Subject: Hot-swap tray for 2.5-inch drives

We build rack servers and need a tray that carries one 2.5-inch drive in a front bay. Service staff swap drives from the cold aisle while the server runs, with one hand and no tools. We will buy about 300,000 a year and aim to pay €3.50 each, without the drive.

Drives follow SFF-8201, 7 to 15 mm high and up to 100.45 mm long. Their own connector plugs into our backplane: 60 N to seat, 30 N to part. We fit them with our M3 screws, which have undercut 90° countersunk heads 1.15 mm high.

The bay has 1 mm steel side walls, 73.2 mm apart. Trays lie flat at 17 mm pitch with nothing between them. The right wall has a slot from 4.5 to 10 mm behind its front edge and 2.5 to 12.5 mm above the tray's underside, with 3 mm free behind it. At home, the drive's connector end is 119.1 mm behind that edge. A green and an amber diode sit on the backplane 121 mm behind the edge, 2.1 mm apart, centred 24.9 mm left of the bay's middle and 1.1 mm above the tray's underside. Both must be readable from the aisle. The tray gets no power.

Seating may take 25 N at the fingers. The handle must stand 25 N at its end in any position, and the release a 30 N push. Opening must move the drive out at least 3 mm and leave 20 mm of finger room. Shut, nothing may stand more than 6 mm in front of the bay's edge. The empty tray may weigh 55 g.

Drives give off up to 25 W. Cooling air enters through the tray's front, may warm by 15 K, and has 10 Pa to spend there. For shielding, no vent in the metal may exceed 6 mm across, and earth contacts to the tray above may be at most 6 mm apart. Tray and drive must be earthed before the connector touches. Structural plastics must be UL 94 V-0. Allow for 200 swaps.

The designer's answer:

**What the bay and the drive leave over**

The walls are 73.2 mm apart and the drive is 69.85 mm wide. I make the tray 72.6 mm over its rails, with 0.3 mm of play each side, and set the drive seats 70.2 mm apart. That leaves 1.2 mm per side for rail and screw head together, and the head takes 1.15 mm.

At 17 mm pitch the tray can be 16.8 mm high. A 15 mm drive then sits with its underside 1.8 mm up and its top level with the tray's. The space below it must hold a floor and whatever carries the lamps' light.

The load cases are:
- 60 N to seat and 30 N to unplug, through the whole tray
- 25 N at the handle's end, shut, blocked or fully open
- 30 N on the release
- 25 W of heat, which needs 25 / (1.2 × 1005 × 15) = 1.4 l/s of air

**Choices that shape the tray**

| Question | Taken | Weighed | Why it loses |
|---|---|---|---|
| Seating the connector | Side-hinged lever that hooks into the wall slot | Pushing the front by hand | 60 N at the fingers against 25 N allowed |
| Rails | 0.76 mm steel with raised screw seats | Flat 1.2 mm steel, simply countersunk | About 5,600 mm² × 1.2 mm × 0.00785 g/mm³ = 53 g for the frame alone |
| Rails | One pressed blank | Die casting | Trimming and cut countersinks add operations, against the price aim |
| Release | Sliding latch with a coil spring | Flexing tongue moulded into the bezel | At 12 mm long and 1.2 mm thick, 2.2 mm of movement strains it 1.5 × 1.2 × 2.2 / 12² = 2.8% at every swap |
| Lamps | Bought optical fibre under the drive | Moulded light pipe | Over 100 mm long in about 1 mm of height, with its own tool to pay for |

**A lever that pulls in and pushes out**

The handle turns on a 2 mm pin near the right end of the bezel. Its end is 47 mm from the pin, and its hook bears on the slot's front edge 6 to 7 mm from it. Seating therefore asks at most 60 × 7 / 47 = 9 N. The hook catches about 5 mm from home.

Out of the bay, a torsion spring holds the handle open at 48°. The hook is then about 0.4 mm inside the bezel's end face, so the tray slides in freely. Shut, it stands 2.5 mm out. With the tray at home, the spring opens the handle only about 11°, until a rounded heel beside the hook meets the wall's front edge. Pulling the handle the rest of the way moves the tray out about 4 mm.

With 25 N on the open handle, the stop post, about 6.3 mm from the pin, takes 25 × 47 / 6.3 = 187 N. With the tray blocked part-way, the hook takes as much and the pin 187 + 25 = 212 N, about half at each end. The upper plate is thin there because the shield lies over it. The pin bears on about 1.0 mm of it: 106 / (2 × 1.0) = 53 MPa, against roughly 55 MPa yield for PC-ABS.

The handle is glass-filled PBT because hook and bars carry these loads. Bezel and latch stay in cheaper PC-ABS.

**A latch that clicks or lets go**

The latch overlaps the handle's nose by 1.5 mm and slides 2.2 mm, so it clears by 0.7 mm. A 35° ramp lets the nose push it aside on closing. The ramp runs to within 0.2 mm of the catch's rear edge, so a half-closed handle springs open again. The latch spring gives 1.5 N at rest and 3.6 N pushed (0.96 N/mm over 1.6 and 3.8 mm).

**Rails with nothing proud**

The screw seats stand 0.44 mm inward from the 0.76 mm sheet, which makes up the 1.2 mm. They are coined to 6.2 mm countersinks. The earthing springs are staked onto tongues stepped 0.38 mm under the sliding faces.

A ledge on each rail forms the floor. Two pressed rests on the right one stop 0.14 mm under the drive. On the left, the film over the fibres stops 0.19 mm under it.

**Earth first, and air through the metal**

- Two leaf springs touch drive and bay. The drive pushes each tip back, and the spring's crown comes out through a window in the rail. It reaches the bay wall some 50 mm before home.
- Four small clips earth the rails' front ends.
- A foil shield between bezel and web carries 14 fingers at 4.9 mm pitch, which flatten under the tray above.

Shield and web share 37 openings, 3.7 mm square with rounded corners and 4.8 mm across the diagonal. Together they give about 500 mm², so the air passes at 2.8 m/s.

**Light without power**

Two 0.75 mm fibres run along the left ledge and shift 1.5 mm sideways near the rear to meet the diodes. At the front, two clear guides climb 2.1 mm to windows in the latch.

**Pieces at 300,000 a year**

| Piece | Material | Process | What it asks of the shape |
|---|---|---|---|
| Frame | Steel DC01, zinc-plated | Progressive die, plating, then one staking and coining stroke | One thickness, reliefs at the bends |
| Bezel | PC-ABS V0 | Injection mould, three slides | 0.5° draft, openings along the pull |
| Handle | PBT-GF30 V0 | Injection mould, three slides | Cored hub and pad |
| Latch | PC-ABS V0 | Injection mould, two slides | Barbs reachable from above and below |
| Light guide ×2 | Clear PC | Polished injection mould | Gate clear of the end faces |
| Shield | Stainless spring steel 301, 0.1 mm | Progressive die, folded on slides | Bend radius four times the thickness |
| Leaf spring ×2, earth clip ×4 | Stainless spring steel 301, 0.2 and 0.1 mm | Progressive die | Flat root with peg holes |
| Handle and latch springs | Stainless 1.4310 spring wire | Wire bending, automatic coiling | Clear of solid when pressed |
| Hinge pin | Stainless 304 | Cut, chamfered, knurled at one end | Knurl enters last |
| Label | PET | Steel-rule die | Rounded corners |

Bought: two 2.2 × 6.5 tapping screws, the fibre, and 12 mm polyimide tape for the film.

**Building it up**

1. Stake the leaf springs and clips into the plated frame.
2. Glue down the fibres, then apply film and label.
3. Snap the latch into the bezel; add the light guides and latch spring from behind.
4. Put the torsion spring in the handle, set both in the bezel and press the pin in from below.
5. Slide on the shield, which covers the pin's ends.
6. Screw the bezel to the web, trapping the shield.

**Check against the brief**

| Target | Verdict |
|---|---|
| Drive size | Met: 70.2 mm between seats; the longest drive clears the front screw heads by 3 mm |
| Bay | Met: 72.6 mm over the rails, 16.8 mm high; the springs flatten into the play |
| M3 heads, 1.15 mm | Met: 1.2 mm deep seat. A full-height countersunk head would bottom on the drive before it clamps |
| Seating, 25 N | To be tested: 9 N plus an estimated 6 N for the latch ramp |
| Handle, 25 N | Open: the pin's upper seat is the weak spot, at 53 of 55 MPa. It needs a thicker pin, then a test |
| Release, 30 N | To be tested |
| One hand, no tools | To be tested: a push on the latch frees the handle for the same hand |
| Out 3 mm or more | Met: about 4 mm |
| Finger room, 20 mm | Met once fully open: about 29 mm at the handle's end. With the drive still plugged in, the end springs out only 47 × sin 11° = 9 mm. The buyer must say if that serves for the first grip; if not, the heel must meet the wall later |
| 6 mm in front of the bay | Met: 4.2 mm |
| 55 g | Met: 45 g |
| Air, 10 Pa | Missed by a rough sum: about 5 Pa in the vents, plus 7 Pa at 3.5 m/s through the 400 mm² of handle window and latch hollow; the grille adds to it. These openings must grow |
| Vents and contacts, 6 mm | Met: 4.8 mm and 4.9 mm |
| Earth before connector | Met by position; contact forces to be tested |
| Lamps readable | To be tested: the light crosses 1 mm from diode to fibre and 0.5 mm from fibre to guide |
| V-0 | Not yet shown: the grades of bezel, handle and latch are V-0, but must be listed so at their thinnest, about 1.1 mm in bezel and latch; guides, fibres and label are not structural |
| 200 swaps | To be tested |
| €3.50 | Not costed; parts, assembly and tools must be priced. Served by the single pressed blank, bought fibre, two screws and PBT in one piece only |

Three more weak spots stay open. An empty rail yields at about 1 N sideways on its tip, by estimate, until a drive ties the rails together; a strip joining the ledges would do so. Unplugging loads the thin web beside the right screw to an estimated 130 MPa, close to this mild steel's yield; it needs a stiffening bead. The side clips take a slight set if pressed fully flush, and need a longer arm if they then no longer span the 0.6 mm of play.

design.py (build123d, millimetres) builds the pieces and their assembly, and ends with product, the parts list, where each made piece names the folder of its shop programs. Its other words: bodies: what moves as one, the first standing still; joins: how the copies of a body hold; joints: a tree, each at 0 in the pose drawn; after: joints that move first; holds_by: the pair that keeps a setting, or hand, or load; flexible: thin and springy; stops: copies that meet at the end of a range; springs: their two ends; order: each copy with the way it comes from, and how far; show: about six seconds of the product at work; set: formed after fitting; part_of: the larger machine; yearly: how many are made in a year; spec: the ratings, loads, sizes and flows of such a product; turn: leaves its place by turning; tools: tool points with their payload.

FILE: design.py
from math import asin, atan2, cos, degrees, hypot, radians, sin, sqrt, tan

from build123d import *


# Tray: x across from its middle, y back from the bezel's rear face, z up from its underside
HALF, HEIGHT = 36.3, 16.8
MID = HEIGHT / 2
DRAFT = 0.5
SLOPE = tan(radians(DRAFT))
PLAY = 0.2

# Shield, drawn free: its tails end under the tray's top, so that the next tray rides up them and flattens the fingers
FOIL, FOIL_R = 0.1, 0.4
FINGERS, FINGER_PITCH, FINGER_ROOT, FINGER_CROWN = 14, 4.9, 2.8, 2.1
SHIELD_W = (FINGERS - 1) * FINGER_PITCH + FINGER_ROOT
SEAT_LOW, SEAT_HIGH = 0.15, HEIGHT - 2 * (FOIL + FOIL_R)  # the fold lies flush in its recess
FOLD_Y, FOLD_ANGLE, NOTCH_Y, CROWN_Y, TIE_Y, TIE_END = -9.8, 14, -9, -0.3, 3.1, (4.4, 16.7)
ROOT_WEB = (-9.8, -9.3)  # a band ties the fingers behind the fold while their crowns are bent
APEX_Y = FOLD_Y - (FOIL_R + FOIL / 2) / tan(radians(FOLD_ANGLE / 2))
SHIELD_LINE = [(FOLD_Y, SEAT_LOW - FOIL / 2), (FOIL / 2, SEAT_LOW - FOIL / 2),  # lower flange
               (FOIL / 2, SEAT_HIGH + FOIL / 2), (APEX_Y, SEAT_HIGH + FOIL / 2),
               (CROWN_Y, SEAT_HIGH + FOIL / 2 + (CROWN_Y - APEX_Y) * tan(radians(FOLD_ANGLE))), TIE_END]
SLOT_X = [(i - FINGERS / 2) * FINGER_PITCH for i in range(FINGERS + 1)]

# Frame: web, two rails and a floor ledge on each, from one blank
SHEET, SHEET_R = 0.76, 0.5
RAIL_END, RAIL_R, RAIL_FOOT = 104, 3, SHEET + SHEET_R
RAIL_X, WEB_Y = HALF - SHEET / 2, FOIL + SHEET / 2
RAIL_LINE = [(-RAIL_X, RAIL_END), (-RAIL_X, WEB_Y), (RAIL_X, WEB_Y), (RAIL_X, RAIL_END)]
WEB_TOP = 15.6  # under the flattened fingers
DRIVE_GAP, DRIVE_PITCH, DRIVE_Z = 70.2, 76.6, 4.8  # 2.5-inch drive, SFF-8201: 69.85 wide, M3 side holes 3 above its underside
DRIVE_Y = [15.5, 15.5 + DRIVE_PITCH]
DIMPLE_D, DIMPLE_HOLE, DIMPLE_H = 5.1, 3.55, HALF - SHEET - DRIVE_GAP / 2  # as they leave the die
DRIVE_HOLE, COUNTERSINK_D, SEAT_D, SEAT_TAPER = 3.9, 6.2, 7, 15  # as coined: an M3 tray screw with an undercut 90 degree head, 1.15 high at most, lies flush and clamps the rail
UPPER_HOLE, UPPER_Z = 2.2, 14.3
LEDGE_START, LEDGE_END, LEFT_IN = 3, 107, 22.3
RIGHT_IN, REST_X, REST_W, REST_L, REST_H = 28.5, 31.3, 1.2, 8, 0.9  # two rests on the right ledge hold the drive at its holes' height
LEDGES = {side: [(side * RAIL_X, DRIVE_Z), (side * RAIL_X, SHEET / 2), (side * x, SHEET / 2)] for side, x in ((-1, LEFT_IN), (1, RIGHT_IN))}
RELIEF_L, RELIEF_X = 9, 33.9
LEAF_Z, WINDOW_H, LEAF_WINDOWS = 5.55, 4.7, [(25, 49), (56.9, 60)]
CLIP_Z, CLIP_WINDOW_H, CLIP_WINDOW_X = [MID - 3.6, MID + 3.6], 3.6, 34.5
STRAP_HOLE, STRAP_Y = 1.5, [3.7, 6.9, 10.1]

# Leaf springs and earth clips, drawn free: the drive and the bay's walls bend them. x outward from the rail's outer face
SINK, SINK_ANGLE, POCKET_PLAY = SHEET / 2, 20, 0.1  # each root and its stakes lie under that face, on a tongue that is lanced and stepped in
LEAF_T, LEAF_W, CLIP_T, CLIP_W, HARD_R = 0.2, 4, 0.1, 3.1, 4  # HARD_R: bend radius in thicknesses
LEAF_LINE = [(LEAF_T / 2 - SINK, 74.7), (LEAF_T / 2 - SINK, 59.6), (-SHEET - LEAF_T / 2, 57.4), (-SHEET - LEAF_T / 2, 38.8), (-6.4, 30.6), (-7, 28.4)]  # flattened, its tip stays inside the rail
CLIP_LINE = [(CLIP_T / 2 - SINK, 10.3), (CLIP_T / 2 - SINK, 7), (-0.7, 6), (0.75, 2.9), (-0.2, 0.4)]
PEG_D, PEG_H, PEG_HOLE, HEAD_D = 1.6, 0.45, 1.65, 2.2
LEAF_PEGS, LEAF_TONGUE = [64.7, 69.7], (LEAF_WINDOWS[1][1], 76)
CLIP_PEG, CLIP_TONGUE = 8.7, (7.3, 11.5)
STITCH_L, STITCH_W, STITCH_OFF, STITCH_H = 1.3, 0.8, 0.6, 0.2
LEAF_STITCHES, CLIP_STITCH = [61.5 + 2.5 * i for i in range(6)], 9.6
# Pockets: the tongue's tip and root, its middle and width, the spring's thickness, the pegs, and the stitches staked over both edges
POCKETS = [(LEAF_TONGUE, LEAF_Z, LEAF_W + POCKET_PLAY, LEAF_T, LEAF_PEGS, LEAF_STITCHES),
           *[(CLIP_TONGUE, z, CLIP_W + POCKET_PLAY, CLIP_T, [CLIP_PEG], [CLIP_STITCH]) for z in CLIP_Z]]
NIBS = [(50.6 + 2.3 * i, LEAF_Z + up * (LEAF_W / 2 + STITCH_OFF)) for i in range(3) for up in (-1, 1)] + [(12.4, 11.5), (12.4, 14.5)]  # stitches pushed through

# Lamps: two fibres on the left ledge, under the film, bring the light of the backplane's diodes to two guides in the latch
LAMP_X, LAMP_Z, LAMP, LAMP_R, LAMP_TIGHT = [-27.45, -25.35], 3.25, 1.3, 0.35, 0.02
LAMP_MID = sum(LAMP_X) / 2
FIBRE_D, FIBRE_R, FIBRE_TURN, FIBRE_SHIFT = 0.75, 50, 86, 1.5  # they sweep inward at the rear
FIBRE_Z, FIBRE_START, FIBRE_HOLE = SHEET + FIBRE_D / 2, 0.2, 0.8  # their front ends
GUIDE_NOSE, GUIDE_W, GUIDE_R, CRUSH_R, CRUSH_H = 1.6, 1.7, 6, 0.2, 0.05  # crush ribs hold the nose
GUIDE_LINE = [(0, 0), (3.2, 0), (10.6, FIBRE_Z - LAMP_Z), (11.8, FIBRE_Z - LAMP_Z)]  # from the latch down to its fibre

# Vents and screws of the shield and the frame's web; the screws stand close to the rails, which they pull
VENT, VENT_R, VENT_PITCH = 3.7, 0.5, 4.5
SCREW_D, SCREW_L, SCREW_HOLE = 2.2, 6.5, 2.6
SCREWS = [(-31.6, 12.4), (26.6, MID)]
SOLID = [(-1, 1), (11, 0)]  # round the screws; from the right screw to its rail the web is whole
VENTS = [(LAMP_MID + i * VENT_PITCH, MID + j * VENT_PITCH) for i in range(-1, 12) for j in (-1, 0, 1) if (i, j) not in SOLID]
FIBRE_GAP = (LAMP_MID - VENT / 2, LAMP_MID + VENT / 2, 0, MID - VENT_PITCH)  # this vent of the web is open below, for the fibres
SHIELD_HOLES = [(x, z, SCREW_HOLE) for x, z in SCREWS] + [(x, FIBRE_Z, FIBRE_HOLE) for x in LAMP_X]

# Film and label; the film's ridge over the fibres is the drive's left rest
FILM_T, FILM_ANGLE = 0.1, 45
RIDGE = (LAMP_X[1] - LAMP_X[0]) / 2 + (FIBRE_D + FILM_T) / 2 * tan(radians(FILM_ANGLE / 2))
FILM_HALF = [(RIDGE, FIBRE_D), (RIDGE + FIBRE_D / tan(radians(FILM_ANGLE)), 0), (RELIEF_X - LEFT_IN, 0)]
FILM_LINE = [(side * x, SHEET + FILM_T / 2 + z) for side in (-1, 1) for x, z in FILM_HALF[::side]]
LABEL_L, LABEL_W, LABEL_T, LABEL_R, LABEL_AT = 28, 14, 0.1, 0.5, (73, 9)  # drawn flat on the leaf's tongue; its margins are rubbed down on the rail

# Bezel
DEPTH, PLATE, WALL, CORNER_R, EDGE = 12, 2.2, 1.6, 3.3, 0.25
TRAVEL = 2.2  # of the latch
ROOM_X, ROOM_H = HALF - WALL, HEIGHT - 2 * PLATE
RECESS_W, RECESS_Y = SHIELD_W + 0.7, -10.9
GRILLE_Y, GRILLE_T, GRILLE_X, GRILLE_H = -6, 1.4, (-14.8, 17), 11.4
GRILLE_SLOTS = [(-12.6 + 3 * i, 1.85) for i in range(7)] + [(9.2, 3.4), (13.1, 2)]
BOSS_H, PILOT_D, CORNER_BOSS_X, CORNER_CORE, STOP_W, STOP_T = 4.6, 1.8, -29.4, (-34.1, 14.6), 5, 3
HOOK_PORT = [(-9.5, 2.8), (-1.4, 2.8), (-1.4, 12.3), (-3.9, 12.3), (-3.9, 14.4), (-7, 14.4), (-7, 11.8), (-9.5, 11.8)]
GUIDE_SLOT = (LAMP_X[0] - GUIDE_W / 2 - TRAVEL - PLAY, LAMP_X[1] + GUIDE_W / 2 + 2 * PLAY, -8.6, 0)  # in the lower plate
PIVOT, PIN_D, PIN_L, PIN_TIGHT, PIN_LEAD, KNURL_L = (30.6, -8.6), 2, 15.5, 0.02, 0.15, 1.8  # its lower end is knurled, though drawn plain
PIN_Z, PIN_MOUTH = SEAT_HIGH - PIN_L, 0.3  # pressed in flush with the thin upper plate, so that it bears through it

# Handle: drawn shut, about its pivot
OPEN = 48
FACE_LOW, FACE_H = 0.1, HEIGHT - 0.2
BODY_LOW, BODY_H = PLATE + PLAY, ROOM_H - 2 * PLAY
FACE_Y, BACK_Y, TIP_X, PAD_X, END_X, PAD_ANGLE = -5.5, -3.5, -47, -8, 3.4, 15
TOE = [(3.6, FACE_Y - (3.6 - PAD_X) * tan(radians(PAD_ANGLE))), (4.7, -7.9), (END_X, -7.4)]
BAR_BACK = [(1.75, 3.6), (-9.3, 3.6), (-18.5, 0.3), (-42.3, 0.3), (-43, 1.5), (-45.7, 1.6), (TIP_X, 0.3)]
BAR_BLENDS = [1, 8, 0.8, 0.6, 3]  # radii along the bars' back edge
AIR_FRONT, AIR_BACK = (2.8, 13.7), (4.3, 12.8)
RIB_X, RIB_W, RIB_T = -20.4, 2, 1.5
NOSE = [(TIP_X, -2.75), (-48.8, -2.75), (-48.8, -2.5), (TIP_X, 0.2)]
HUB_X, HUB_ROOM, PAD_CORE = 1.9, (5.4, 11.6), [(-6, BACK_Y), (1.9, -5.6)]
HOOK_BACK = [(x, BAR_BACK[0][1] + (x - BAR_BACK[0][0]) / tan(radians(OPEN))) for x in (4.2, END_X)]  # lies flat on the stop when open
# Heel and hook straddle the wall of the server maker's own bay: it stands at x 36.6, from its face at y -13 to a slot from y -8.5 to -3.
HEEL, HEEL_R = [TOE[1], (5.6, -5.6), (END_X, -5.2), TOE[2]], 0.5
HOOK, HOOK_BLENDS, HOOK_Z, HOOK_H = [(END_X, 0), (8.4, 0), (7.2, 2.9), *HOOK_BACK], [0.4, 6], 7.4, 8.2
THROAT, THROAT_R = (5.7, -3.4), 3.9  # hollowed like a gear tooth, so that the hook does not wedge the tray sideways
STOP_X = PIVOT[0] + BAR_BACK[0][0] * cos(radians(OPEN)) - BAR_BACK[0][1] * sin(radians(OPEN))
PAD_R, PAD_RECESS = 4, (10, 14.6, 0.2)

# Latch
LATCH_X, LATCH_FRONT, LATCH_BACK = (-33.8, -16.7), -14, -DEPTH - 0.1
POST_W, POST_Y, FINGER_X = 2.7, -15.8, -28.9
SILL, LINTEL = (3.3, 5), (13.9, 13)
CATCH_W, CATCH_Y = 1.8, (-13.2, -11.7)
RAMP_Y, RAMP_ANGLE = CATCH_Y[1] - PLAY, 35  # runs up to the catch's edge, so that the handle either clicks or springs back
RUNNER_T, RUNNER_END, ROOF_X, ROOF_Z = 1.3, -0.4, -23.1, 4.5  # the roof clears the light guides' gates
WALL_STEP = (GRILLE_Y - 0.3, 9.7)  # the latch's wall passes under the corner boss
ARM_X, ARM_T, ARM_END, BARB_Y, BARB_H, BARB_LAND = -18.9, 1.6, -1, -3.6, 0.95, 0.5
ARMS = [(BODY_LOW, -1, 3), (BODY_LOW + BODY_H, 1, 7.6)]  # snap arms: outer face, the way its barb points, width

# Springs of latch and handle
COIL_D, COIL_WIRE, COIL_TURNS, COIL_FREE, COIL_Y, COIL_Z, COIL_SEAT = 3.6, 0.35, 4, 6.7, -2.2, 7, 0.45
COIL_X = (-ROOM_X - COIL_SEAT, FINGER_X - WALL + COIL_SEAT)
WIRE, WIND_R, WIND_PITCH, WIND_TURNS, WIND_TOP, PRELOAD = 0.5, 1.4, 0.6, 8, 11, 25
FIXED_LEG, MOVING_LEG = 15, 7.2


def leg_angle(length, wall):
    """How far a leg of the handle spring leans out to reach a wall that far from the pin."""
    return degrees(asin((wall - WIRE / 2) / hypot(WIND_R, length)) - atan2(WIND_R, length))


FIXED_LEAN, MOVING_LEAN = leg_angle(FIXED_LEG, GRILLE_Y - PIVOT[1]), leg_angle(MOVING_LEG, -BACK_Y)
WIND_ANGLE = 360 * WIND_TURNS + 180 - FIXED_LEAN - MOVING_LEAN - OPEN


def strip(line, thickness, radius):
    """The section of a strip that is bent along this middle line."""
    with BuildSketch(mode=Mode.PRIVATE) as section:
        with BuildLine():
            FilletPolyline(*line, radius=radius + thickness / 2)
        trace(line_width=thickness)
    return section.sketch


def front(y):
    """The x-z plane at y; extrusions from it run toward the front."""
    return Plane.XZ.offset(-y)


def span(x0, x1, y0, y1):
    """The corners of a rectangle."""
    return [(x0, y0), (x1, y0), (x1, y1), (x0, y1)]


def tongue_line(tip, root):
    """The middle line of a pocket's tongue on the right rail."""
    return [(RAIL_X, root + SHEET_R), (RAIL_X, root), (RAIL_X - SINK, root - SINK / tan(radians(SINK_ANGLE))), (RAIL_X - SINK, tip)]


def spots(shape, places, depth, height):
    """Prisms on the right rail, from a depth under its outer face and inward by a height."""
    with BuildPart(mode=Mode.PRIVATE) as prisms:
        with BuildSketch(Plane.YZ.offset(HALF - depth)):
            with Locations(places):
                add(shape)
        extrude(amount=-height)
    return prisms.part


def fibre_path(start):
    run = sqrt(FIBRE_R ** 2 - (FIBRE_R - FIBRE_SHIFT / 2) ** 2)
    turn, middle, end = [(i * FIBRE_SHIFT / 2, FIBRE_TURN + i * run) for i in range(3)]
    with BuildLine(mode=Mode.PRIVATE) as path:
        Line((0, start), turn)
        RadiusArc(turn, middle, FIBRE_R)
        RadiusArc(middle, end, -FIBRE_R)
        Line(end, (FIBRE_SHIFT, LEDGE_END))
    return path.wire()


def make_frame(staked=True):
    peg, head, pierced, stitch = Circle(PEG_D / 2), Circle(HEAD_D / 2), Circle(DIMPLE_HOLE / 2), SlotOverall(STITCH_L, STITCH_W)
    outer, inner, dimples = Plane.YZ.offset(HALF), Plane.YZ.offset(HALF - SHEET), [(y, DRIVE_Z) for y in DRIVE_Y]
    with BuildPart() as frame:
        with BuildSketch(Plane.XY.offset(RAIL_FOOT)):  # the right half
            add(strip([(0, WEB_Y), *RAIL_LINE[2:]], SHEET, SHEET_R))
        extrude(amount=HEIGHT - RAIL_FOOT)
        fillet(frame.edges().filter_by(Axis.X).group_by(Axis.Y)[-1].sort_by(Axis.Z)[-1], RAIL_R)
        with BuildSketch(front(RAIL_END)):
            add(strip(LEDGES[1], SHEET, SHEET_R))
        extrude(amount=RAIL_END - LEDGE_START)
        with BuildSketch():  # reliefs in the ledge's bend
            with Locations([(HALF, y) for y in DRIVE_Y]):
                Rectangle(2 * (HALF - RELIEF_X), RELIEF_L)
        extrude(amount=RAIL_FOOT, mode=Mode.SUBTRACT)
        with BuildSketch(outer):
            for y0, y1 in LEAF_WINDOWS:
                with Locations(((y0 + y1) / 2, LEAF_Z)):
                    RectangleRounded(y1 - y0, WINDOW_H, SHEET / 2)
            with Locations([(0, z) for z in CLIP_Z]):
                RectangleRounded(2 * CLIP_TONGUE[0], CLIP_WINDOW_H, SHEET / 2)
            for (tip, root), z, width, *_ in POCKETS:
                Polygon(*span(tip - SHEET, root + SHEET_R, z - width / 2, z + width / 2), align=None)
            for d, ys, z in ((UPPER_HOLE, DRIVE_Y, UPPER_Z), (STRAP_HOLE, STRAP_Y, MID)):
                with Locations([(y, z) for y in ys]):
                    Circle(d / 2)
        extrude(amount=CLIP_WINDOW_X - HALF, mode=Mode.SUBTRACT)
        for tongue, z, width, grip, pegs, stitches in POCKETS:
            with BuildSketch(Plane.XY.offset(z)):
                add(strip(tongue_line(*tongue), SHEET, SHEET_R))
            extrude(amount=width / 2, both=True)
            pegs = [(y, z) for y in pegs]
            add(spots(peg, pegs, SINK + SHEET, -PEG_H), mode=Mode.SUBTRACT)  # half-sheared pegs
            add(spots(peg, pegs, SINK, -(grip if staked else PEG_H)))
            if staked:  # their ends are flattened over the spring, and the stitches drive the pocket's rim over its edges
                add(spots(head, pegs, SINK - grip, (grip - PEG_H) * (PEG_D / HEAD_D) ** 2))
                add(spots(stitch, [(y, z + up * width / 2) for y in stitches for up in (-1, 1)], 0, SINK - grip))
                add(spots(stitch, [(y, z + up * (width / 2 + STITCH_OFF)) for y in stitches for up in (-1, 1)], 0, (SINK - grip) / 2), mode=Mode.SUBTRACT)
        if staked:
            add(spots(stitch, NIBS, SHEET, STITCH_H))
            add(spots(stitch, NIBS, 0, STITCH_H), mode=Mode.SUBTRACT)
            with BuildSketch(inner):  # the same stroke coins the dimples to countersinks
                with Locations(dimples):
                    Circle(SEAT_D / 2)
            extrude(amount=-DIMPLE_H, taper=SEAT_TAPER)
            with Locations([outer.location * Pos(at) for at in dimples]):
                CounterSinkHole(DRIVE_HOLE / 2, COUNTERSINK_D / 2, 2 * SHEET, 90)
        else:
            for plane, mode in ((inner, Mode.ADD), (outer, Mode.SUBTRACT)):
                with BuildSketch(plane):
                    with Locations(dimples):
                        Circle(DIMPLE_D / 2 + DIMPLE_H)
                extrude(amount=-DIMPLE_H, taper=45, mode=mode)
            add(spots(pierced, dimples, 0, 2 * SHEET), mode=Mode.SUBTRACT)
        mirror(about=Plane.YZ)
        with BuildSketch():  # the left ledge is wider and longer
            Polygon(*span(-RELIEF_X, -LEFT_IN, LEDGE_START, LEDGE_END), align=None)
        extrude(amount=SHEET)
        for z, mode in ((SHEET, Mode.ADD), (0, Mode.SUBTRACT)):  # the drive's rests
            with BuildSketch(Plane.XY.offset(z)):
                with Locations([(REST_X, y) for y in DRIVE_Y]):
                    RectangleRounded(REST_W + 2 * REST_H, REST_L + 2 * REST_H, SHEET_R + REST_H)
            extrude(amount=REST_H, taper=45, mode=mode)
        with BuildSketch(front(FOIL)):
            Polygon(*span(-RECESS_W / 2, RECESS_W / 2, WEB_TOP, HEIGHT), align=None)
            Polygon(*span(*FIBRE_GAP), align=None)
            with Locations(VENTS):
                RectangleRounded(VENT, VENT, VENT_R)
            with Locations(SCREWS):
                Circle(SCREW_HOLE / 2)
        extrude(amount=-SHEET, mode=Mode.SUBTRACT)
    return frame.part


def make_shield():
    root, crown = (FINGER_PITCH - FINGER_ROOT) / 2, (FINGER_PITCH - FINGER_CROWN) / 2
    with BuildPart() as shield:
        with BuildSketch(Plane.YZ):
            add(strip(SHIELD_LINE, FOIL, FOIL_R))
        extrude(amount=SHIELD_W / 2, both=True)
        with BuildSketch(Plane.XY.offset(SEAT_HIGH + 2 * FOIL)):  # slots between the fingers
            with Locations([(x, 0) for x in SLOT_X]):
                Polygon((root, ROOT_WEB[1]), (crown, CROWN_Y), (crown, TIE_Y), (-crown, TIE_Y), (-crown, CROWN_Y), (-root, ROOT_WEB[1]), align=None)
                Polygon(*span(-root, root, -DEPTH, ROOT_WEB[0]), align=None)
        extrude(amount=MID, mode=Mode.SUBTRACT)
        with BuildSketch(Plane.XY.offset(SEAT_HIGH + 2 * FOIL)):  # they run on under the fold
            with Locations([(x, 0) for x in SLOT_X]):
                Polygon(*span(-root, root, -DEPTH, NOTCH_Y), align=None)
        extrude(amount=-MID, mode=Mode.SUBTRACT)
        with BuildSketch(front(0)):
            with Locations(VENTS):
                RectangleRounded(VENT, VENT, VENT_R)
            for x, z, d in SHIELD_HOLES:
                with Locations((x, z)):
                    Circle(d / 2)
        extrude(amount=-FOIL, mode=Mode.SUBTRACT)
    return shield.part


def spring_strip(line, thickness, width, pegs):
    with BuildPart() as leaf:
        with BuildSketch():
            add(strip(line, thickness, HARD_R * thickness))
        extrude(amount=width / 2, both=True)
        with BuildSketch(Plane.YZ):
            with Locations([(y, 0) for y in pegs]):
                Circle(PEG_HOLE / 2)
        extrude(amount=-SINK, mode=Mode.SUBTRACT)
    return leaf.part


def make_leaf_spring():
    return spring_strip(LEAF_LINE, LEAF_T, LEAF_W, LEAF_PEGS)


def make_earth_clip():
    return spring_strip(CLIP_LINE, CLIP_T, CLIP_W, [CLIP_PEG])


def make_film():
    with BuildPart() as film:
        with BuildSketch(front(LEDGE_START)):
            add(strip(FILM_LINE, FILM_T, FIBRE_D / 2))
        sweep(path=fibre_path(LEDGE_START))
        with BuildSketch():
            Polygon(*span(-RELIEF_X - LAMP_MID, -LEFT_IN - LAMP_MID, 0, LEDGE_END + 1), align=None)
        extrude(amount=DRIVE_Z, mode=Mode.INTERSECT)
    return film.part


def make_label():
    with BuildPart() as label:
        with BuildSketch():
            RectangleRounded(LABEL_L, LABEL_W, LABEL_R)
        extrude(amount=LABEL_T)
    return label.part

def bezel_plan():
    with BuildSketch(mode=Mode.PRIVATE) as plan:
        Polygon((-HALF, 0), (-HALF + DEPTH * SLOPE, -DEPTH), (HALF, -DEPTH), (HALF, 0), align=None)
        fillet(plan.vertices().group_by(Axis.X)[-1].sort_by(Axis.Y)[0], CORNER_R)
    return plan.sketch


def make_bezel():
    with BuildPart() as bezel:
        extrude(bezel_plan(), HEIGHT)
        fillet([e for e in bezel.edges().filter_by(Plane.XY) if e.center().Y < 0 and e.center().X > 1 - HALF], EDGE)
        with BuildSketch(front(GRILLE_Y)) as room:
            with Locations((0, MID)):
                Rectangle(2 * ROOM_X, ROOM_H)
        extrude(room.sketch, DEPTH + GRILLE_Y, taper=-DRAFT, mode=Mode.SUBTRACT)
        extrude(room.sketch, GRILLE_Y, taper=-DRAFT, mode=Mode.SUBTRACT)
        with BuildSketch(front(GRILLE_Y)):  # the end wall clears the open handle's heel
            Polygon(*span(0, HALF, PLATE, HEIGHT - PLATE), align=None)
        mouth = extrude(amount=DEPTH + GRILLE_Y, taper=-DRAFT, mode=Mode.PRIVATE)
        with BuildSketch():
            with Locations(Location((*PIVOT, 0), OPEN)):
                Polygon(*span(0, END_X + PLAY, -DEPTH, 0), align=None)
        add(extrude(amount=HEIGHT, mode=Mode.PRIVATE) & mouth, mode=Mode.SUBTRACT)
        with BuildSketch(Plane.YZ.offset(HALF)):
            Polygon(*HOOK_PORT, align=None)
        extrude(amount=-WALL, mode=Mode.SUBTRACT)
        with BuildSketch(front(GRILLE_Y)):
            Polygon(*span(*GRILLE_X, PLATE / 2, HEIGHT - PLATE / 2), align=None)
            for x, width in GRILLE_SLOTS:
                with Locations((x, MID)):
                    RectangleRounded(width, GRILLE_H, VENT_R, mode=Mode.SUBTRACT)
        extrude(amount=-GRILLE_T)
        with BuildSketch(front(GRILLE_Y)):  # boss in the upper left corner
            Polygon(*span(WALL / 2 - HALF, CORNER_BOSS_X, SCREWS[0][1] - BOSS_H / 2, HEIGHT - PLATE / 2), align=None)
        extrude(amount=GRILLE_Y, taper=DRAFT)
        with BuildSketch(Plane.YZ.offset(STOP_X)):  # post that stops the open handle, with the right boss
            Polygon(*span(-STOP_T, 0, PLATE / 2, HEIGHT - PLATE / 2), align=None)
            Polygon(*span(GRILLE_Y, 0, MID - BOSS_H / 2, MID + BOSS_H / 2), align=None)
        extrude(amount=-STOP_W)
        with BuildSketch(front(0)):
            with Locations(*SCREWS, CORNER_CORE):
                Circle(PILOT_D / 2)
        extrude(amount=-GRILLE_Y, taper=DRAFT, mode=Mode.SUBTRACT)
        for z, up, width in ARMS:  # slots for the latch's barbs, under the shield
            with BuildSketch(Plane.XY.offset(z)):
                Polygon(*span(*barb_slot(width), BARB_Y - PLAY / 2, 0), align=None)
            extrude(amount=up * BODY_LOW, mode=Mode.SUBTRACT)
        with BuildSketch():
            Polygon(*span(*GUIDE_SLOT), align=None)
        extrude(amount=BODY_LOW, mode=Mode.SUBTRACT)
        with BuildSketch(Plane.YZ.offset(COIL_X[0])):
            add(coil_seat())
        extrude(amount=COIL_SEAT, mode=Mode.SUBTRACT)
        with BuildSketch(Plane.YZ):  # recesses for the shield
            Polygon(*span(RECESS_Y, 0, 0, HEIGHT), align=None)
            with Locations((-DEPTH, (SEAT_LOW + SEAT_HIGH) / 2)):
                RectangleRounded(2 * DEPTH, SEAT_HIGH - SEAT_LOW, FOIL_R, mode=Mode.SUBTRACT)
        extrude(amount=RECESS_W / 2, both=True, mode=Mode.SUBTRACT)
        for d, up in ((PIN_D - PIN_TIGHT, -1), (PIN_D + PLAY / 2, 1)):  # the pin's knurl bites in the lower plate
            with BuildSketch(Plane.XY.offset(MID)):
                with Locations(PIVOT):
                    Circle(d / 2)
            extrude(amount=up * MID, mode=Mode.SUBTRACT)
        with BuildSketch(Plane.XY.offset(SEAT_LOW)):  # lead-in for the pin
            with Locations(PIVOT):
                Circle((PIN_D - PIN_TIGHT) / 2 + PIN_MOUTH)
        extrude(amount=PIN_MOUTH, taper=45, mode=Mode.SUBTRACT)
    return bezel.part


def barb_slot(width):
    return ARM_X - width - TRAVEL - PLAY, ARM_X


def coil_seat():
    """A pocket for one end of the latch spring, open to the rear."""
    with BuildSketch(mode=Mode.PRIVATE) as seat:
        with Locations((0, COIL_Z)):
            SlotCenterToCenter(-2 * COIL_Y, COIL_D + PLAY)
    return seat.sketch


def cam_hook():
    with BuildPart(mode=Mode.PRIVATE) as hook:
        with BuildSketch(Plane.XY.offset(HOOK_Z)) as profile:
            Polygon(*HOOK, align=None)
            for corner, radius in zip(HOOK[1:], HOOK_BLENDS):
                fillet(profile.vertices().sort_by_distance(corner)[0], radius)
        extrude(amount=HOOK_H / 2, both=True)
        with BuildSketch(Plane.XY.offset(HOOK_Z)):
            with Locations(THROAT):
                Circle(THROAT_R)
        extrude(amount=HOOK_H / 2, both=True, taper=-DRAFT, mode=Mode.SUBTRACT)
    return hook.part


def make_handle():
    pad_w, pad_h, pad_deep = PAD_RECESS
    with BuildPart() as handle:
        with BuildSketch(Plane.XY.offset(FACE_LOW)):  # face, cut back to swing round the bezel's corner
            Polygon((TIP_X, BACK_Y), (TIP_X, FACE_Y), (PAD_X, FACE_Y), *TOE, (END_X, BACK_Y), align=None)
            add(Rot(Z=-OPEN) * Pos(-PIVOT[0] + 1.5 * PLAY, -PIVOT[1] - 1.5 * PLAY) * bezel_plan(), mode=Mode.SUBTRACT)
        extrude(amount=FACE_H)
        fillet(handle.edges().filter_by(Axis.Z).sort_by_distance((PAD_X, FACE_Y, MID))[0], PAD_R)
        fillet([e for face in handle.faces() if face.normal_at().Y < -0.9 for e in face.edges().filter_by(Plane.XY)], EDGE)
        with BuildSketch(Plane.XY.offset(BODY_LOW)) as bars:
            Polygon((TIP_X, BACK_Y), (PAD_X, BACK_Y), TOE[-1], HOOK_BACK[-1], *BAR_BACK, align=None)
            for corner, radius in zip(BAR_BACK[1:], BAR_BLENDS):
                fillet(bars.vertices().sort_by_distance(corner)[0], radius)
        extrude(amount=BODY_H)
        with BuildSketch(Plane.YZ.offset(PAD_X)):  # air window
            Polygon((FACE_Y, AIR_FRONT[0]), (BACK_Y, AIR_BACK[0]), (BACK_Y, AIR_BACK[1]), (FACE_Y, AIR_FRONT[1]), align=None)
            Polygon(*span(FACE_Y - PLAY, FACE_Y, *AIR_FRONT), align=None)
        extrude(amount=TIP_X - PAD_X, mode=Mode.SUBTRACT)
        for end, room in ((PAD_CORE[0][0], AIR_BACK), (HUB_X, HUB_ROOM)):  # room between the bars, and for the spring
            with BuildSketch(front(BACK_Y)):
                Polygon(*span(TIP_X, end, *room), align=None)
            extrude(amount=-DEPTH, taper=-DRAFT, mode=Mode.SUBTRACT)
        with BuildSketch(Plane.XY.offset(HUB_ROOM[0])):
            Polygon(*PAD_CORE, (HUB_X, BACK_Y), align=None)
        extrude(amount=HUB_ROOM[1] - HUB_ROOM[0], mode=Mode.SUBTRACT)
        with BuildSketch(Plane.XY.offset(BODY_LOW)):
            Polygon(*NOSE, align=None)
            Polygon(*span(RIB_X - RIB_W / 2, RIB_X + RIB_W / 2, BACK_Y, BACK_Y + RIB_T), align=None)
        extrude(amount=BODY_H)
        with BuildSketch(Plane.XY.offset(BODY_LOW)) as heel:
            Polygon(*HEEL, align=None)
            fillet(heel.vertices().sort_by_distance(HEEL[1])[0], HEEL_R)
        extrude(amount=BODY_H)
        add(cam_hook())
        pad = Plane(((PAD_X + TOE[0][0]) / 2, (FACE_Y + TOE[0][1]) / 2, MID), z_dir=(-sin(radians(PAD_ANGLE)), -cos(radians(PAD_ANGLE)), 0), x_dir=(0, 0, 1))
        with BuildSketch(pad):  # label recess
            Rectangle(pad_h, pad_w)
        extrude(amount=pad_deep, dir=(0, 1, 0), mode=Mode.SUBTRACT)
        with Locations((0, 0, MID)):
            Cylinder((PIN_D + PLAY) / 2, HEIGHT, mode=Mode.SUBTRACT)
    return handle.part


def make_latch():
    left, right = LATCH_X
    low, high = BODY_LOW, BODY_LOW + BODY_H
    with BuildPart() as latch:
        with BuildSketch(front(LATCH_BACK)):
            Polygon(*span(left, right, FACE_LOW, FACE_LOW + FACE_H), align=None)
        extrude(amount=LATCH_BACK - POST_Y, taper=DRAFT)
        with BuildSketch(Plane.YZ.offset(right)):  # finger hollow
            Polygon((POST_Y, 0), (LATCH_FRONT, 0), (LATCH_FRONT, SILL[0]), (LATCH_BACK, SILL[1]), (LATCH_BACK, LINTEL[1]),
                    (LATCH_FRONT, LINTEL[0]), (LATCH_FRONT, HEIGHT), (POST_Y, HEIGHT), align=None)
        hollow = extrude(amount=left - right, mode=Mode.PRIVATE)
        with BuildSketch():
            Polygon((left + POST_W, POST_Y), (right, POST_Y), (right, LATCH_BACK), (FINGER_X, LATCH_BACK), align=None)
        add(extrude(amount=HEIGHT, mode=Mode.PRIVATE) & hollow, mode=Mode.SUBTRACT)
        fillet(latch.faces().sort_by(Axis.Y)[0].edges(), EDGE)
        with BuildSketch(Plane.XY.offset(low)):  # the bar that holds the handle's nose
            Polygon(*span(right - CATCH_W, right, *CATCH_Y), align=None)
        extrude(amount=BODY_H)
        with BuildSketch(Plane.XY.offset(PLATE)):  # ramp
            Polygon((right, RAMP_Y), (right + (POST_Y - RAMP_Y) * tan(radians(RAMP_ANGLE)), POST_Y), (right, POST_Y), align=None)
        extrude(amount=ROOM_H, mode=Mode.SUBTRACT)
        with BuildSketch(front(LATCH_BACK)):  # wall, runners and the roof over the light guides
            Polygon(*span(FINGER_X - WALL, FINGER_X, low, high), align=None)
            Polygon(*span(TRAVEL - ROOM_X, FINGER_X, low, low + RUNNER_T), align=None)
            Polygon(*span(TRAVEL - ROOM_X, FINGER_X, high - RUNNER_T, high), align=None)
            Polygon(*span(FINGER_X, ROOF_X, ROOF_Z, ROOF_Z + RUNNER_T), align=None)
            Polygon(*span(ROOF_X - RUNNER_T, ROOF_X, low, ROOF_Z), align=None)
        extrude(amount=LATCH_BACK - RUNNER_END, taper=DRAFT)
        with BuildSketch(front(WALL_STEP[0])):
            Polygon(*span(left, FINGER_X, WALL_STEP[1], HEIGHT), align=None)
        extrude(amount=WALL_STEP[0], taper=-DRAFT, mode=Mode.SUBTRACT)
        for z, up, width in ARMS:
            with BuildSketch(Plane.YZ.offset(ARM_X)):
                Polygon((LATCH_BACK, z), (BARB_Y, z), (BARB_Y, z + up * BARB_H), (BARB_Y + BARB_LAND, z + up * BARB_H), (ARM_END, z - up * PLAY),
                        (ARM_END, z - up * (ARM_T - PLAY / 2)), (LATCH_BACK, z - up * ARM_T), align=None)
            extrude(amount=-width)
        with BuildSketch(Plane.YZ.offset(COIL_X[1])):
            add(coil_seat())
        extrude(amount=-COIL_SEAT, mode=Mode.SUBTRACT)
        with BuildSketch(front(LATCH_BACK)):
            with Locations([(x, LAMP_Z) for x in LAMP_X]):
                RectangleRounded(LAMP, LAMP, LAMP_R)
        extrude(amount=LATCH_BACK - LATCH_FRONT, mode=Mode.SUBTRACT)
    return latch.part


def make_light_guide():
    with BuildPart() as guide:
        with BuildSketch(Plane.YZ):
            add(strip(GUIDE_LINE, LAMP + LAMP_TIGHT, GUIDE_R))
        extrude(amount=GUIDE_W / 2, both=True)
        with BuildSketch(front(0)):
            RectangleRounded(LAMP + LAMP_TIGHT, LAMP + LAMP_TIGHT, LAMP_R + LAMP_TIGHT / 2)
        extrude(amount=GUIDE_NOSE)
        with BuildSketch(front(0)):  # crush ribs
            with GridLocations(0, LAMP + 2 * (CRUSH_H - CRUSH_R), 1, 2):
                Circle(CRUSH_R)
        extrude(amount=GUIDE_NOSE - 2 * PLAY)
    return guide.part


def make_fibre():
    with BuildPart() as fibre:
        with BuildSketch(front(FIBRE_START)):
            Circle(FIBRE_D / 2)
        sweep(path=fibre_path(FIBRE_START))
    return fibre.part


def handle_spring_path():
    """From the tip that lies on the bezel, round the pin, to the tip on the handle."""
    height = WIND_ANGLE / 360 * WIND_PITCH
    coil = Rot(Z=90 - FIXED_LEAN - WIND_ANGLE) * Edge.make_helix(WIND_PITCH, height, WIND_R, (0, 0, WIND_TOP - height))
    fixed, moving = Vector(-FIXED_LEG, 0).rotate(Axis.Z, -FIXED_LEAN), Vector(-MOVING_LEG, 0).rotate(Axis.Z, MOVING_LEAN + OPEN)
    return [Edge.make_line(coil @ 1 + fixed, coil @ 1), coil, Edge.make_line(coil @ 0, coil @ 0 + moving)]


def make_handle_spring():
    path = Wire(handle_spring_path())
    with BuildPart() as spring:
        with BuildSketch(Plane(path @ 0, z_dir=path % 0)):
            Circle(WIRE / 2)
        sweep(path=path, is_frenet=True)
    return spring.part


def make_latch_spring():
    with BuildPart() as spring:
        with BuildSketch():
            Circle(COIL_D / 2)
            Circle(COIL_D / 2 - COIL_WIRE, mode=Mode.SUBTRACT)
        extrude(amount=COIL_X[1] - COIL_X[0])
    return spring.part


def make_pin():
    with BuildPart() as pin:
        Cylinder(PIN_D / 2, PIN_L, align=(Align.CENTER, Align.CENTER, Align.MIN))
        chamfer(pin.edges().filter_by(GeomType.CIRCLE), PIN_LEAD)
    return pin.part


def make_screw():
    with BuildPart() as screw:  # pan-head tapping screw
        with BuildSketch(Plane.XZ):
            Polygon((0, -SCREW_L), (0.2, -SCREW_L), (SCREW_D / 2, -4.74), (SCREW_D / 2, 0), (2.1, 0), (2.1, 1.06), (1.4, 1.83), (0, 1.83), align=None)
        revolve()
        with BuildSketch(Plane.XY.offset(1.83)):
            Rectangle(2, 0.5)
            Rectangle(0.5, 2)
        extrude(amount=-1, mode=Mode.SUBTRACT)
    return screw.part


if __name__ == "__main__":
    leaf, clip, guide, fibre, screw = make_leaf_spring(), make_earth_clip(), make_light_guide(), make_fibre(), make_screw()
    rails = [Location((-HALF, 0, 0), (0, 180, 0)), Location((HALF, 0, 0))]
    assembly = Compound(children=[
        Location() * make_frame(),  # Frame-1
        Location() * make_bezel(),  # Bezel-1
        Location() * make_shield(),  # Shield-1
        Location((*PIVOT, 0), OPEN) * make_handle(),  # Handle-1
        Location() * make_latch(),  # Latch-1
        *[Location((x, LATCH_BACK, LAMP_Z)) * guide for x in LAMP_X],  # Light guide
        *[Pos(x, 0, FIBRE_Z) * fibre for x in LAMP_X],  # Light fibre
        *[Pos(Z=LEAF_Z) * rail * leaf for rail in rails],  # Leaf spring
        *[Pos(Z=z) * rail * clip for rail in rails for z in CLIP_Z],  # Earth clip
        Location((*PIVOT, PIN_Z)) * make_pin(),  # Hinge pin-1
        Location((*PIVOT, 0)) * make_handle_spring(),  # Handle spring-1
        Location((COIL_X[0], COIL_Y, COIL_Z), (0, 90, 0)) * make_latch_spring(),  # Latch spring-1
        *[Location((x, FOIL + SHEET, z), (-90, 0, 0)) * screw for x, z in SCREWS],  # Bezel screw
        Pos(X=LAMP_MID) * make_film(),  # Film-1
        Plane.YZ.offset(SHEET + SINK - HALF).location * Pos(*LABEL_AT) * make_label(),  # Label-1
    ])

FIXED_TIP, MOVING_TIP = (tuple(leg @ end + Vector(*PIVOT)) for leg, end in zip(handle_spring_path()[::2], (0, 1)))
THREAD_IN = 40  # a leaf spring goes through its slot at this angle
product = {
    "name": "2.5-inch hot-swap drive tray",
    "yearly": 300000,
    "part_of": "rack server",
    "pieces": {
        "Frame": {"folder": "frame", "material": "steel DC01", "finish": "zinc steel", "set": True},
        "Bezel": {"folder": "bezel", "material": "PC-ABS V0", "finish": "black plastic"},
        "Shield": {"folder": "shield", "material": "stainless spring steel 301", "finish": "stainless steel", "flexible": True},
        "Handle": {"folder": "handle", "material": "PBT-GF30 V0", "finish": "black plastic"},
        "Latch": {"folder": "latch", "material": "PC-ABS V0", "finish": "black plastic"},
        "Light guide": {"folder": "light_guide", "material": "PC", "finish": "clear"},
        "Leaf spring": {"folder": "leaf_spring", "material": "stainless spring steel 301", "finish": "stainless steel", "flexible": True},
        "Earth clip": {"folder": "earth_clip", "material": "stainless spring steel 301", "finish": "stainless steel", "flexible": True},
        "Handle spring": {"folder": "handle_spring", "material": "stainless spring steel 301", "finish": "stainless steel"},
        "Latch spring": {"folder": "latch_spring", "material": "stainless spring steel 301", "finish": "stainless steel"},
        "Film": {"bought": "self-adhesive polyimide tape, 12 wide, off the roll", "material": "polyimide", "finish": "#d9a40f plastic", "grams": 0.2},
        "Label": {"folder": "label", "material": "PET", "finish": "white plastic"},
        "Hinge pin": {"folder": "hinge_pin", "material": "stainless steel 304", "finish": "stainless steel"},
        "Light fibre": {"bought": f"plastic optical fibre {FIBRE_D}, cut to length", "material": "acrylic", "finish": "clear", "grams": 0.06, "flexible": True},
        "Bezel screw": {"bought": f"TAPPING {SCREW_D}x{SCREW_L}"},
    },
    "bodies": {"tray": ["Frame-1"], "handle": ["Handle-1"], "latch": ["Latch-1", "Light guide-1", "Light guide-2"]},
    "joins": [*[["Frame-1", f"Leaf spring-{i}", "stake"] for i in (1, 2)], *[["Frame-1", f"Earth clip-{i}", "stake"] for i in (1, 2, 3, 4)],
              *[[f"Light guide-{i}", "Latch-1", "press"] for i in (1, 2)],
              ["Hinge pin-1", "Bezel-1", "press"], ["Latch-1", "Bezel-1", "snap"],
              ["Film-1", "Frame-1", "glue"], ["Label-1", "Frame-1", "glue"], *[[f"Light fibre-{i}", "Frame-1", "glue"] for i in (1, 2)]],
    "joints": [
        {"name": "latch", "type": "slide", "on": "tray", "moves": "latch", "at": [ARM_X, BARB_Y, MID], "axis": [-1, 0, 0], "range": [0, TRAVEL]},
        {"name": "handle", "type": "hinge", "on": "tray", "moves": "handle", "at": [*PIVOT, MID], "axis": [0, 0, -1], "range": [0, OPEN],
         "after": {"latch": TRAVEL}, "holds_by": ["Latch-1", "Handle-1"]}],  # on shutting, the handle's nose pushes the latch aside by itself
    "stops": [{"joint": "latch", "at": 0, "between": ["Latch-1", "Bezel-1"]}, {"joint": "latch", "at": TRAVEL, "between": ["Latch-1", "Bezel-1"]},
              {"joint": "handle", "at": 0, "between": ["Handle-1", "Bezel-1"]}, {"joint": "handle", "at": OPEN, "between": ["Handle-1", "Bezel-1"]}],
    "springs": [{"copy": "Latch spring-1", "from": ["tray", [COIL_X[0], COIL_Y, COIL_Z]], "to": ["latch", [COIL_X[1], COIL_Y, COIL_Z]]},
                {"copy": "Handle spring-1", "from": ["tray", FIXED_TIP], "to": ["handle", MOVING_TIP]}],
    "order": [
        {"put": ["Frame-1"]},
        *[{"put": [f"Leaf spring-{i}"], "turn": {"at": [side * RAIL_X, sum(LEAF_WINDOWS[1]) / 2, LEAF_Z], "axis": [0, 0, -side], "angle": THREAD_IN},
           "from": [-side * sin(radians(THREAD_IN)), -cos(radians(THREAD_IN)), 0], "travel": 20} for i, side in ((1, -1), (2, 1))],
        {"put": ["Earth clip-1", "Earth clip-2"], "from": [-1, 0, 0], "travel": 5},
        {"put": ["Earth clip-3", "Earth clip-4"], "from": [1, 0, 0], "travel": 5},
        {"put": ["Light fibre-1", "Light fibre-2"], "path": [[0, 0, 1], [0, 3, 0], [0, 0, 20]]},
        {"put": ["Film-1"], "path": [[0, 0, 1], [15, 0, 0], [0, 0, 20]]},
        {"put": ["Label-1"], "path": [[15, 0, 0], [0, 0, 20]]},
        {"group": "front", "steps": [
            {"put": ["Bezel-1"]},
            {"put": ["Latch-1"], "from": [0, -1, 0], "travel": 15},
            {"put": ["Light guide-1", "Light guide-2"], "from": [0, 1, 0], "travel": 15},
            {"put": ["Latch spring-1"], "from": [0, 1, 0], "travel": 6},
            {"group": "lever", "steps": [{"put": ["Handle-1"]}, {"put": ["Handle spring-1"], "from": [-1, 0.5, 0], "travel": 15}]},
            {"put": ["@lever"], "from": [0, -1, 0], "travel": 15},
            {"put": ["Hinge pin-1"], "from": [0, 0, -1], "travel": 18},
            {"put": ["Shield-1"], "from": [0, 1, 0], "travel": 12}]},
        {"put": ["@front"], "from": [0, -1, 0], "travel": 10},
        {"put": ["Bezel screw-1", "Bezel screw-2"], "from": [0, 1, 0], "travel": 10}],
    "show": [{"move": {"handle": OPEN - 6}, "seconds": 1.5}, {"move": {"latch": TRAVEL}, "seconds": 0.3}, {"move": {"handle": OPEN}, "seconds": 0.4},
             {"move": {"latch": 0}, "seconds": 0.8}, {"move": {"latch": TRAVEL}, "seconds": 1.2}, {"move": {"handle": 0}, "seconds": 1}, {"move": {"latch": 0}, "seconds": 0.6}],
    "spec": {"mates": [["Frame-1", "drive 2.5 bay"]],
             "swap": {"pull": [0, -1, 0], "grip": "Handle-1", "release": "latch", "tools": False},
             "air": {"in": [0, -1, 0], "watts": 25, "rise": 15}, "grams": 45,
             "loads": [{"joint": "handle", "newtons": 25}, {"joint": "latch", "newtons": 30}]},
}
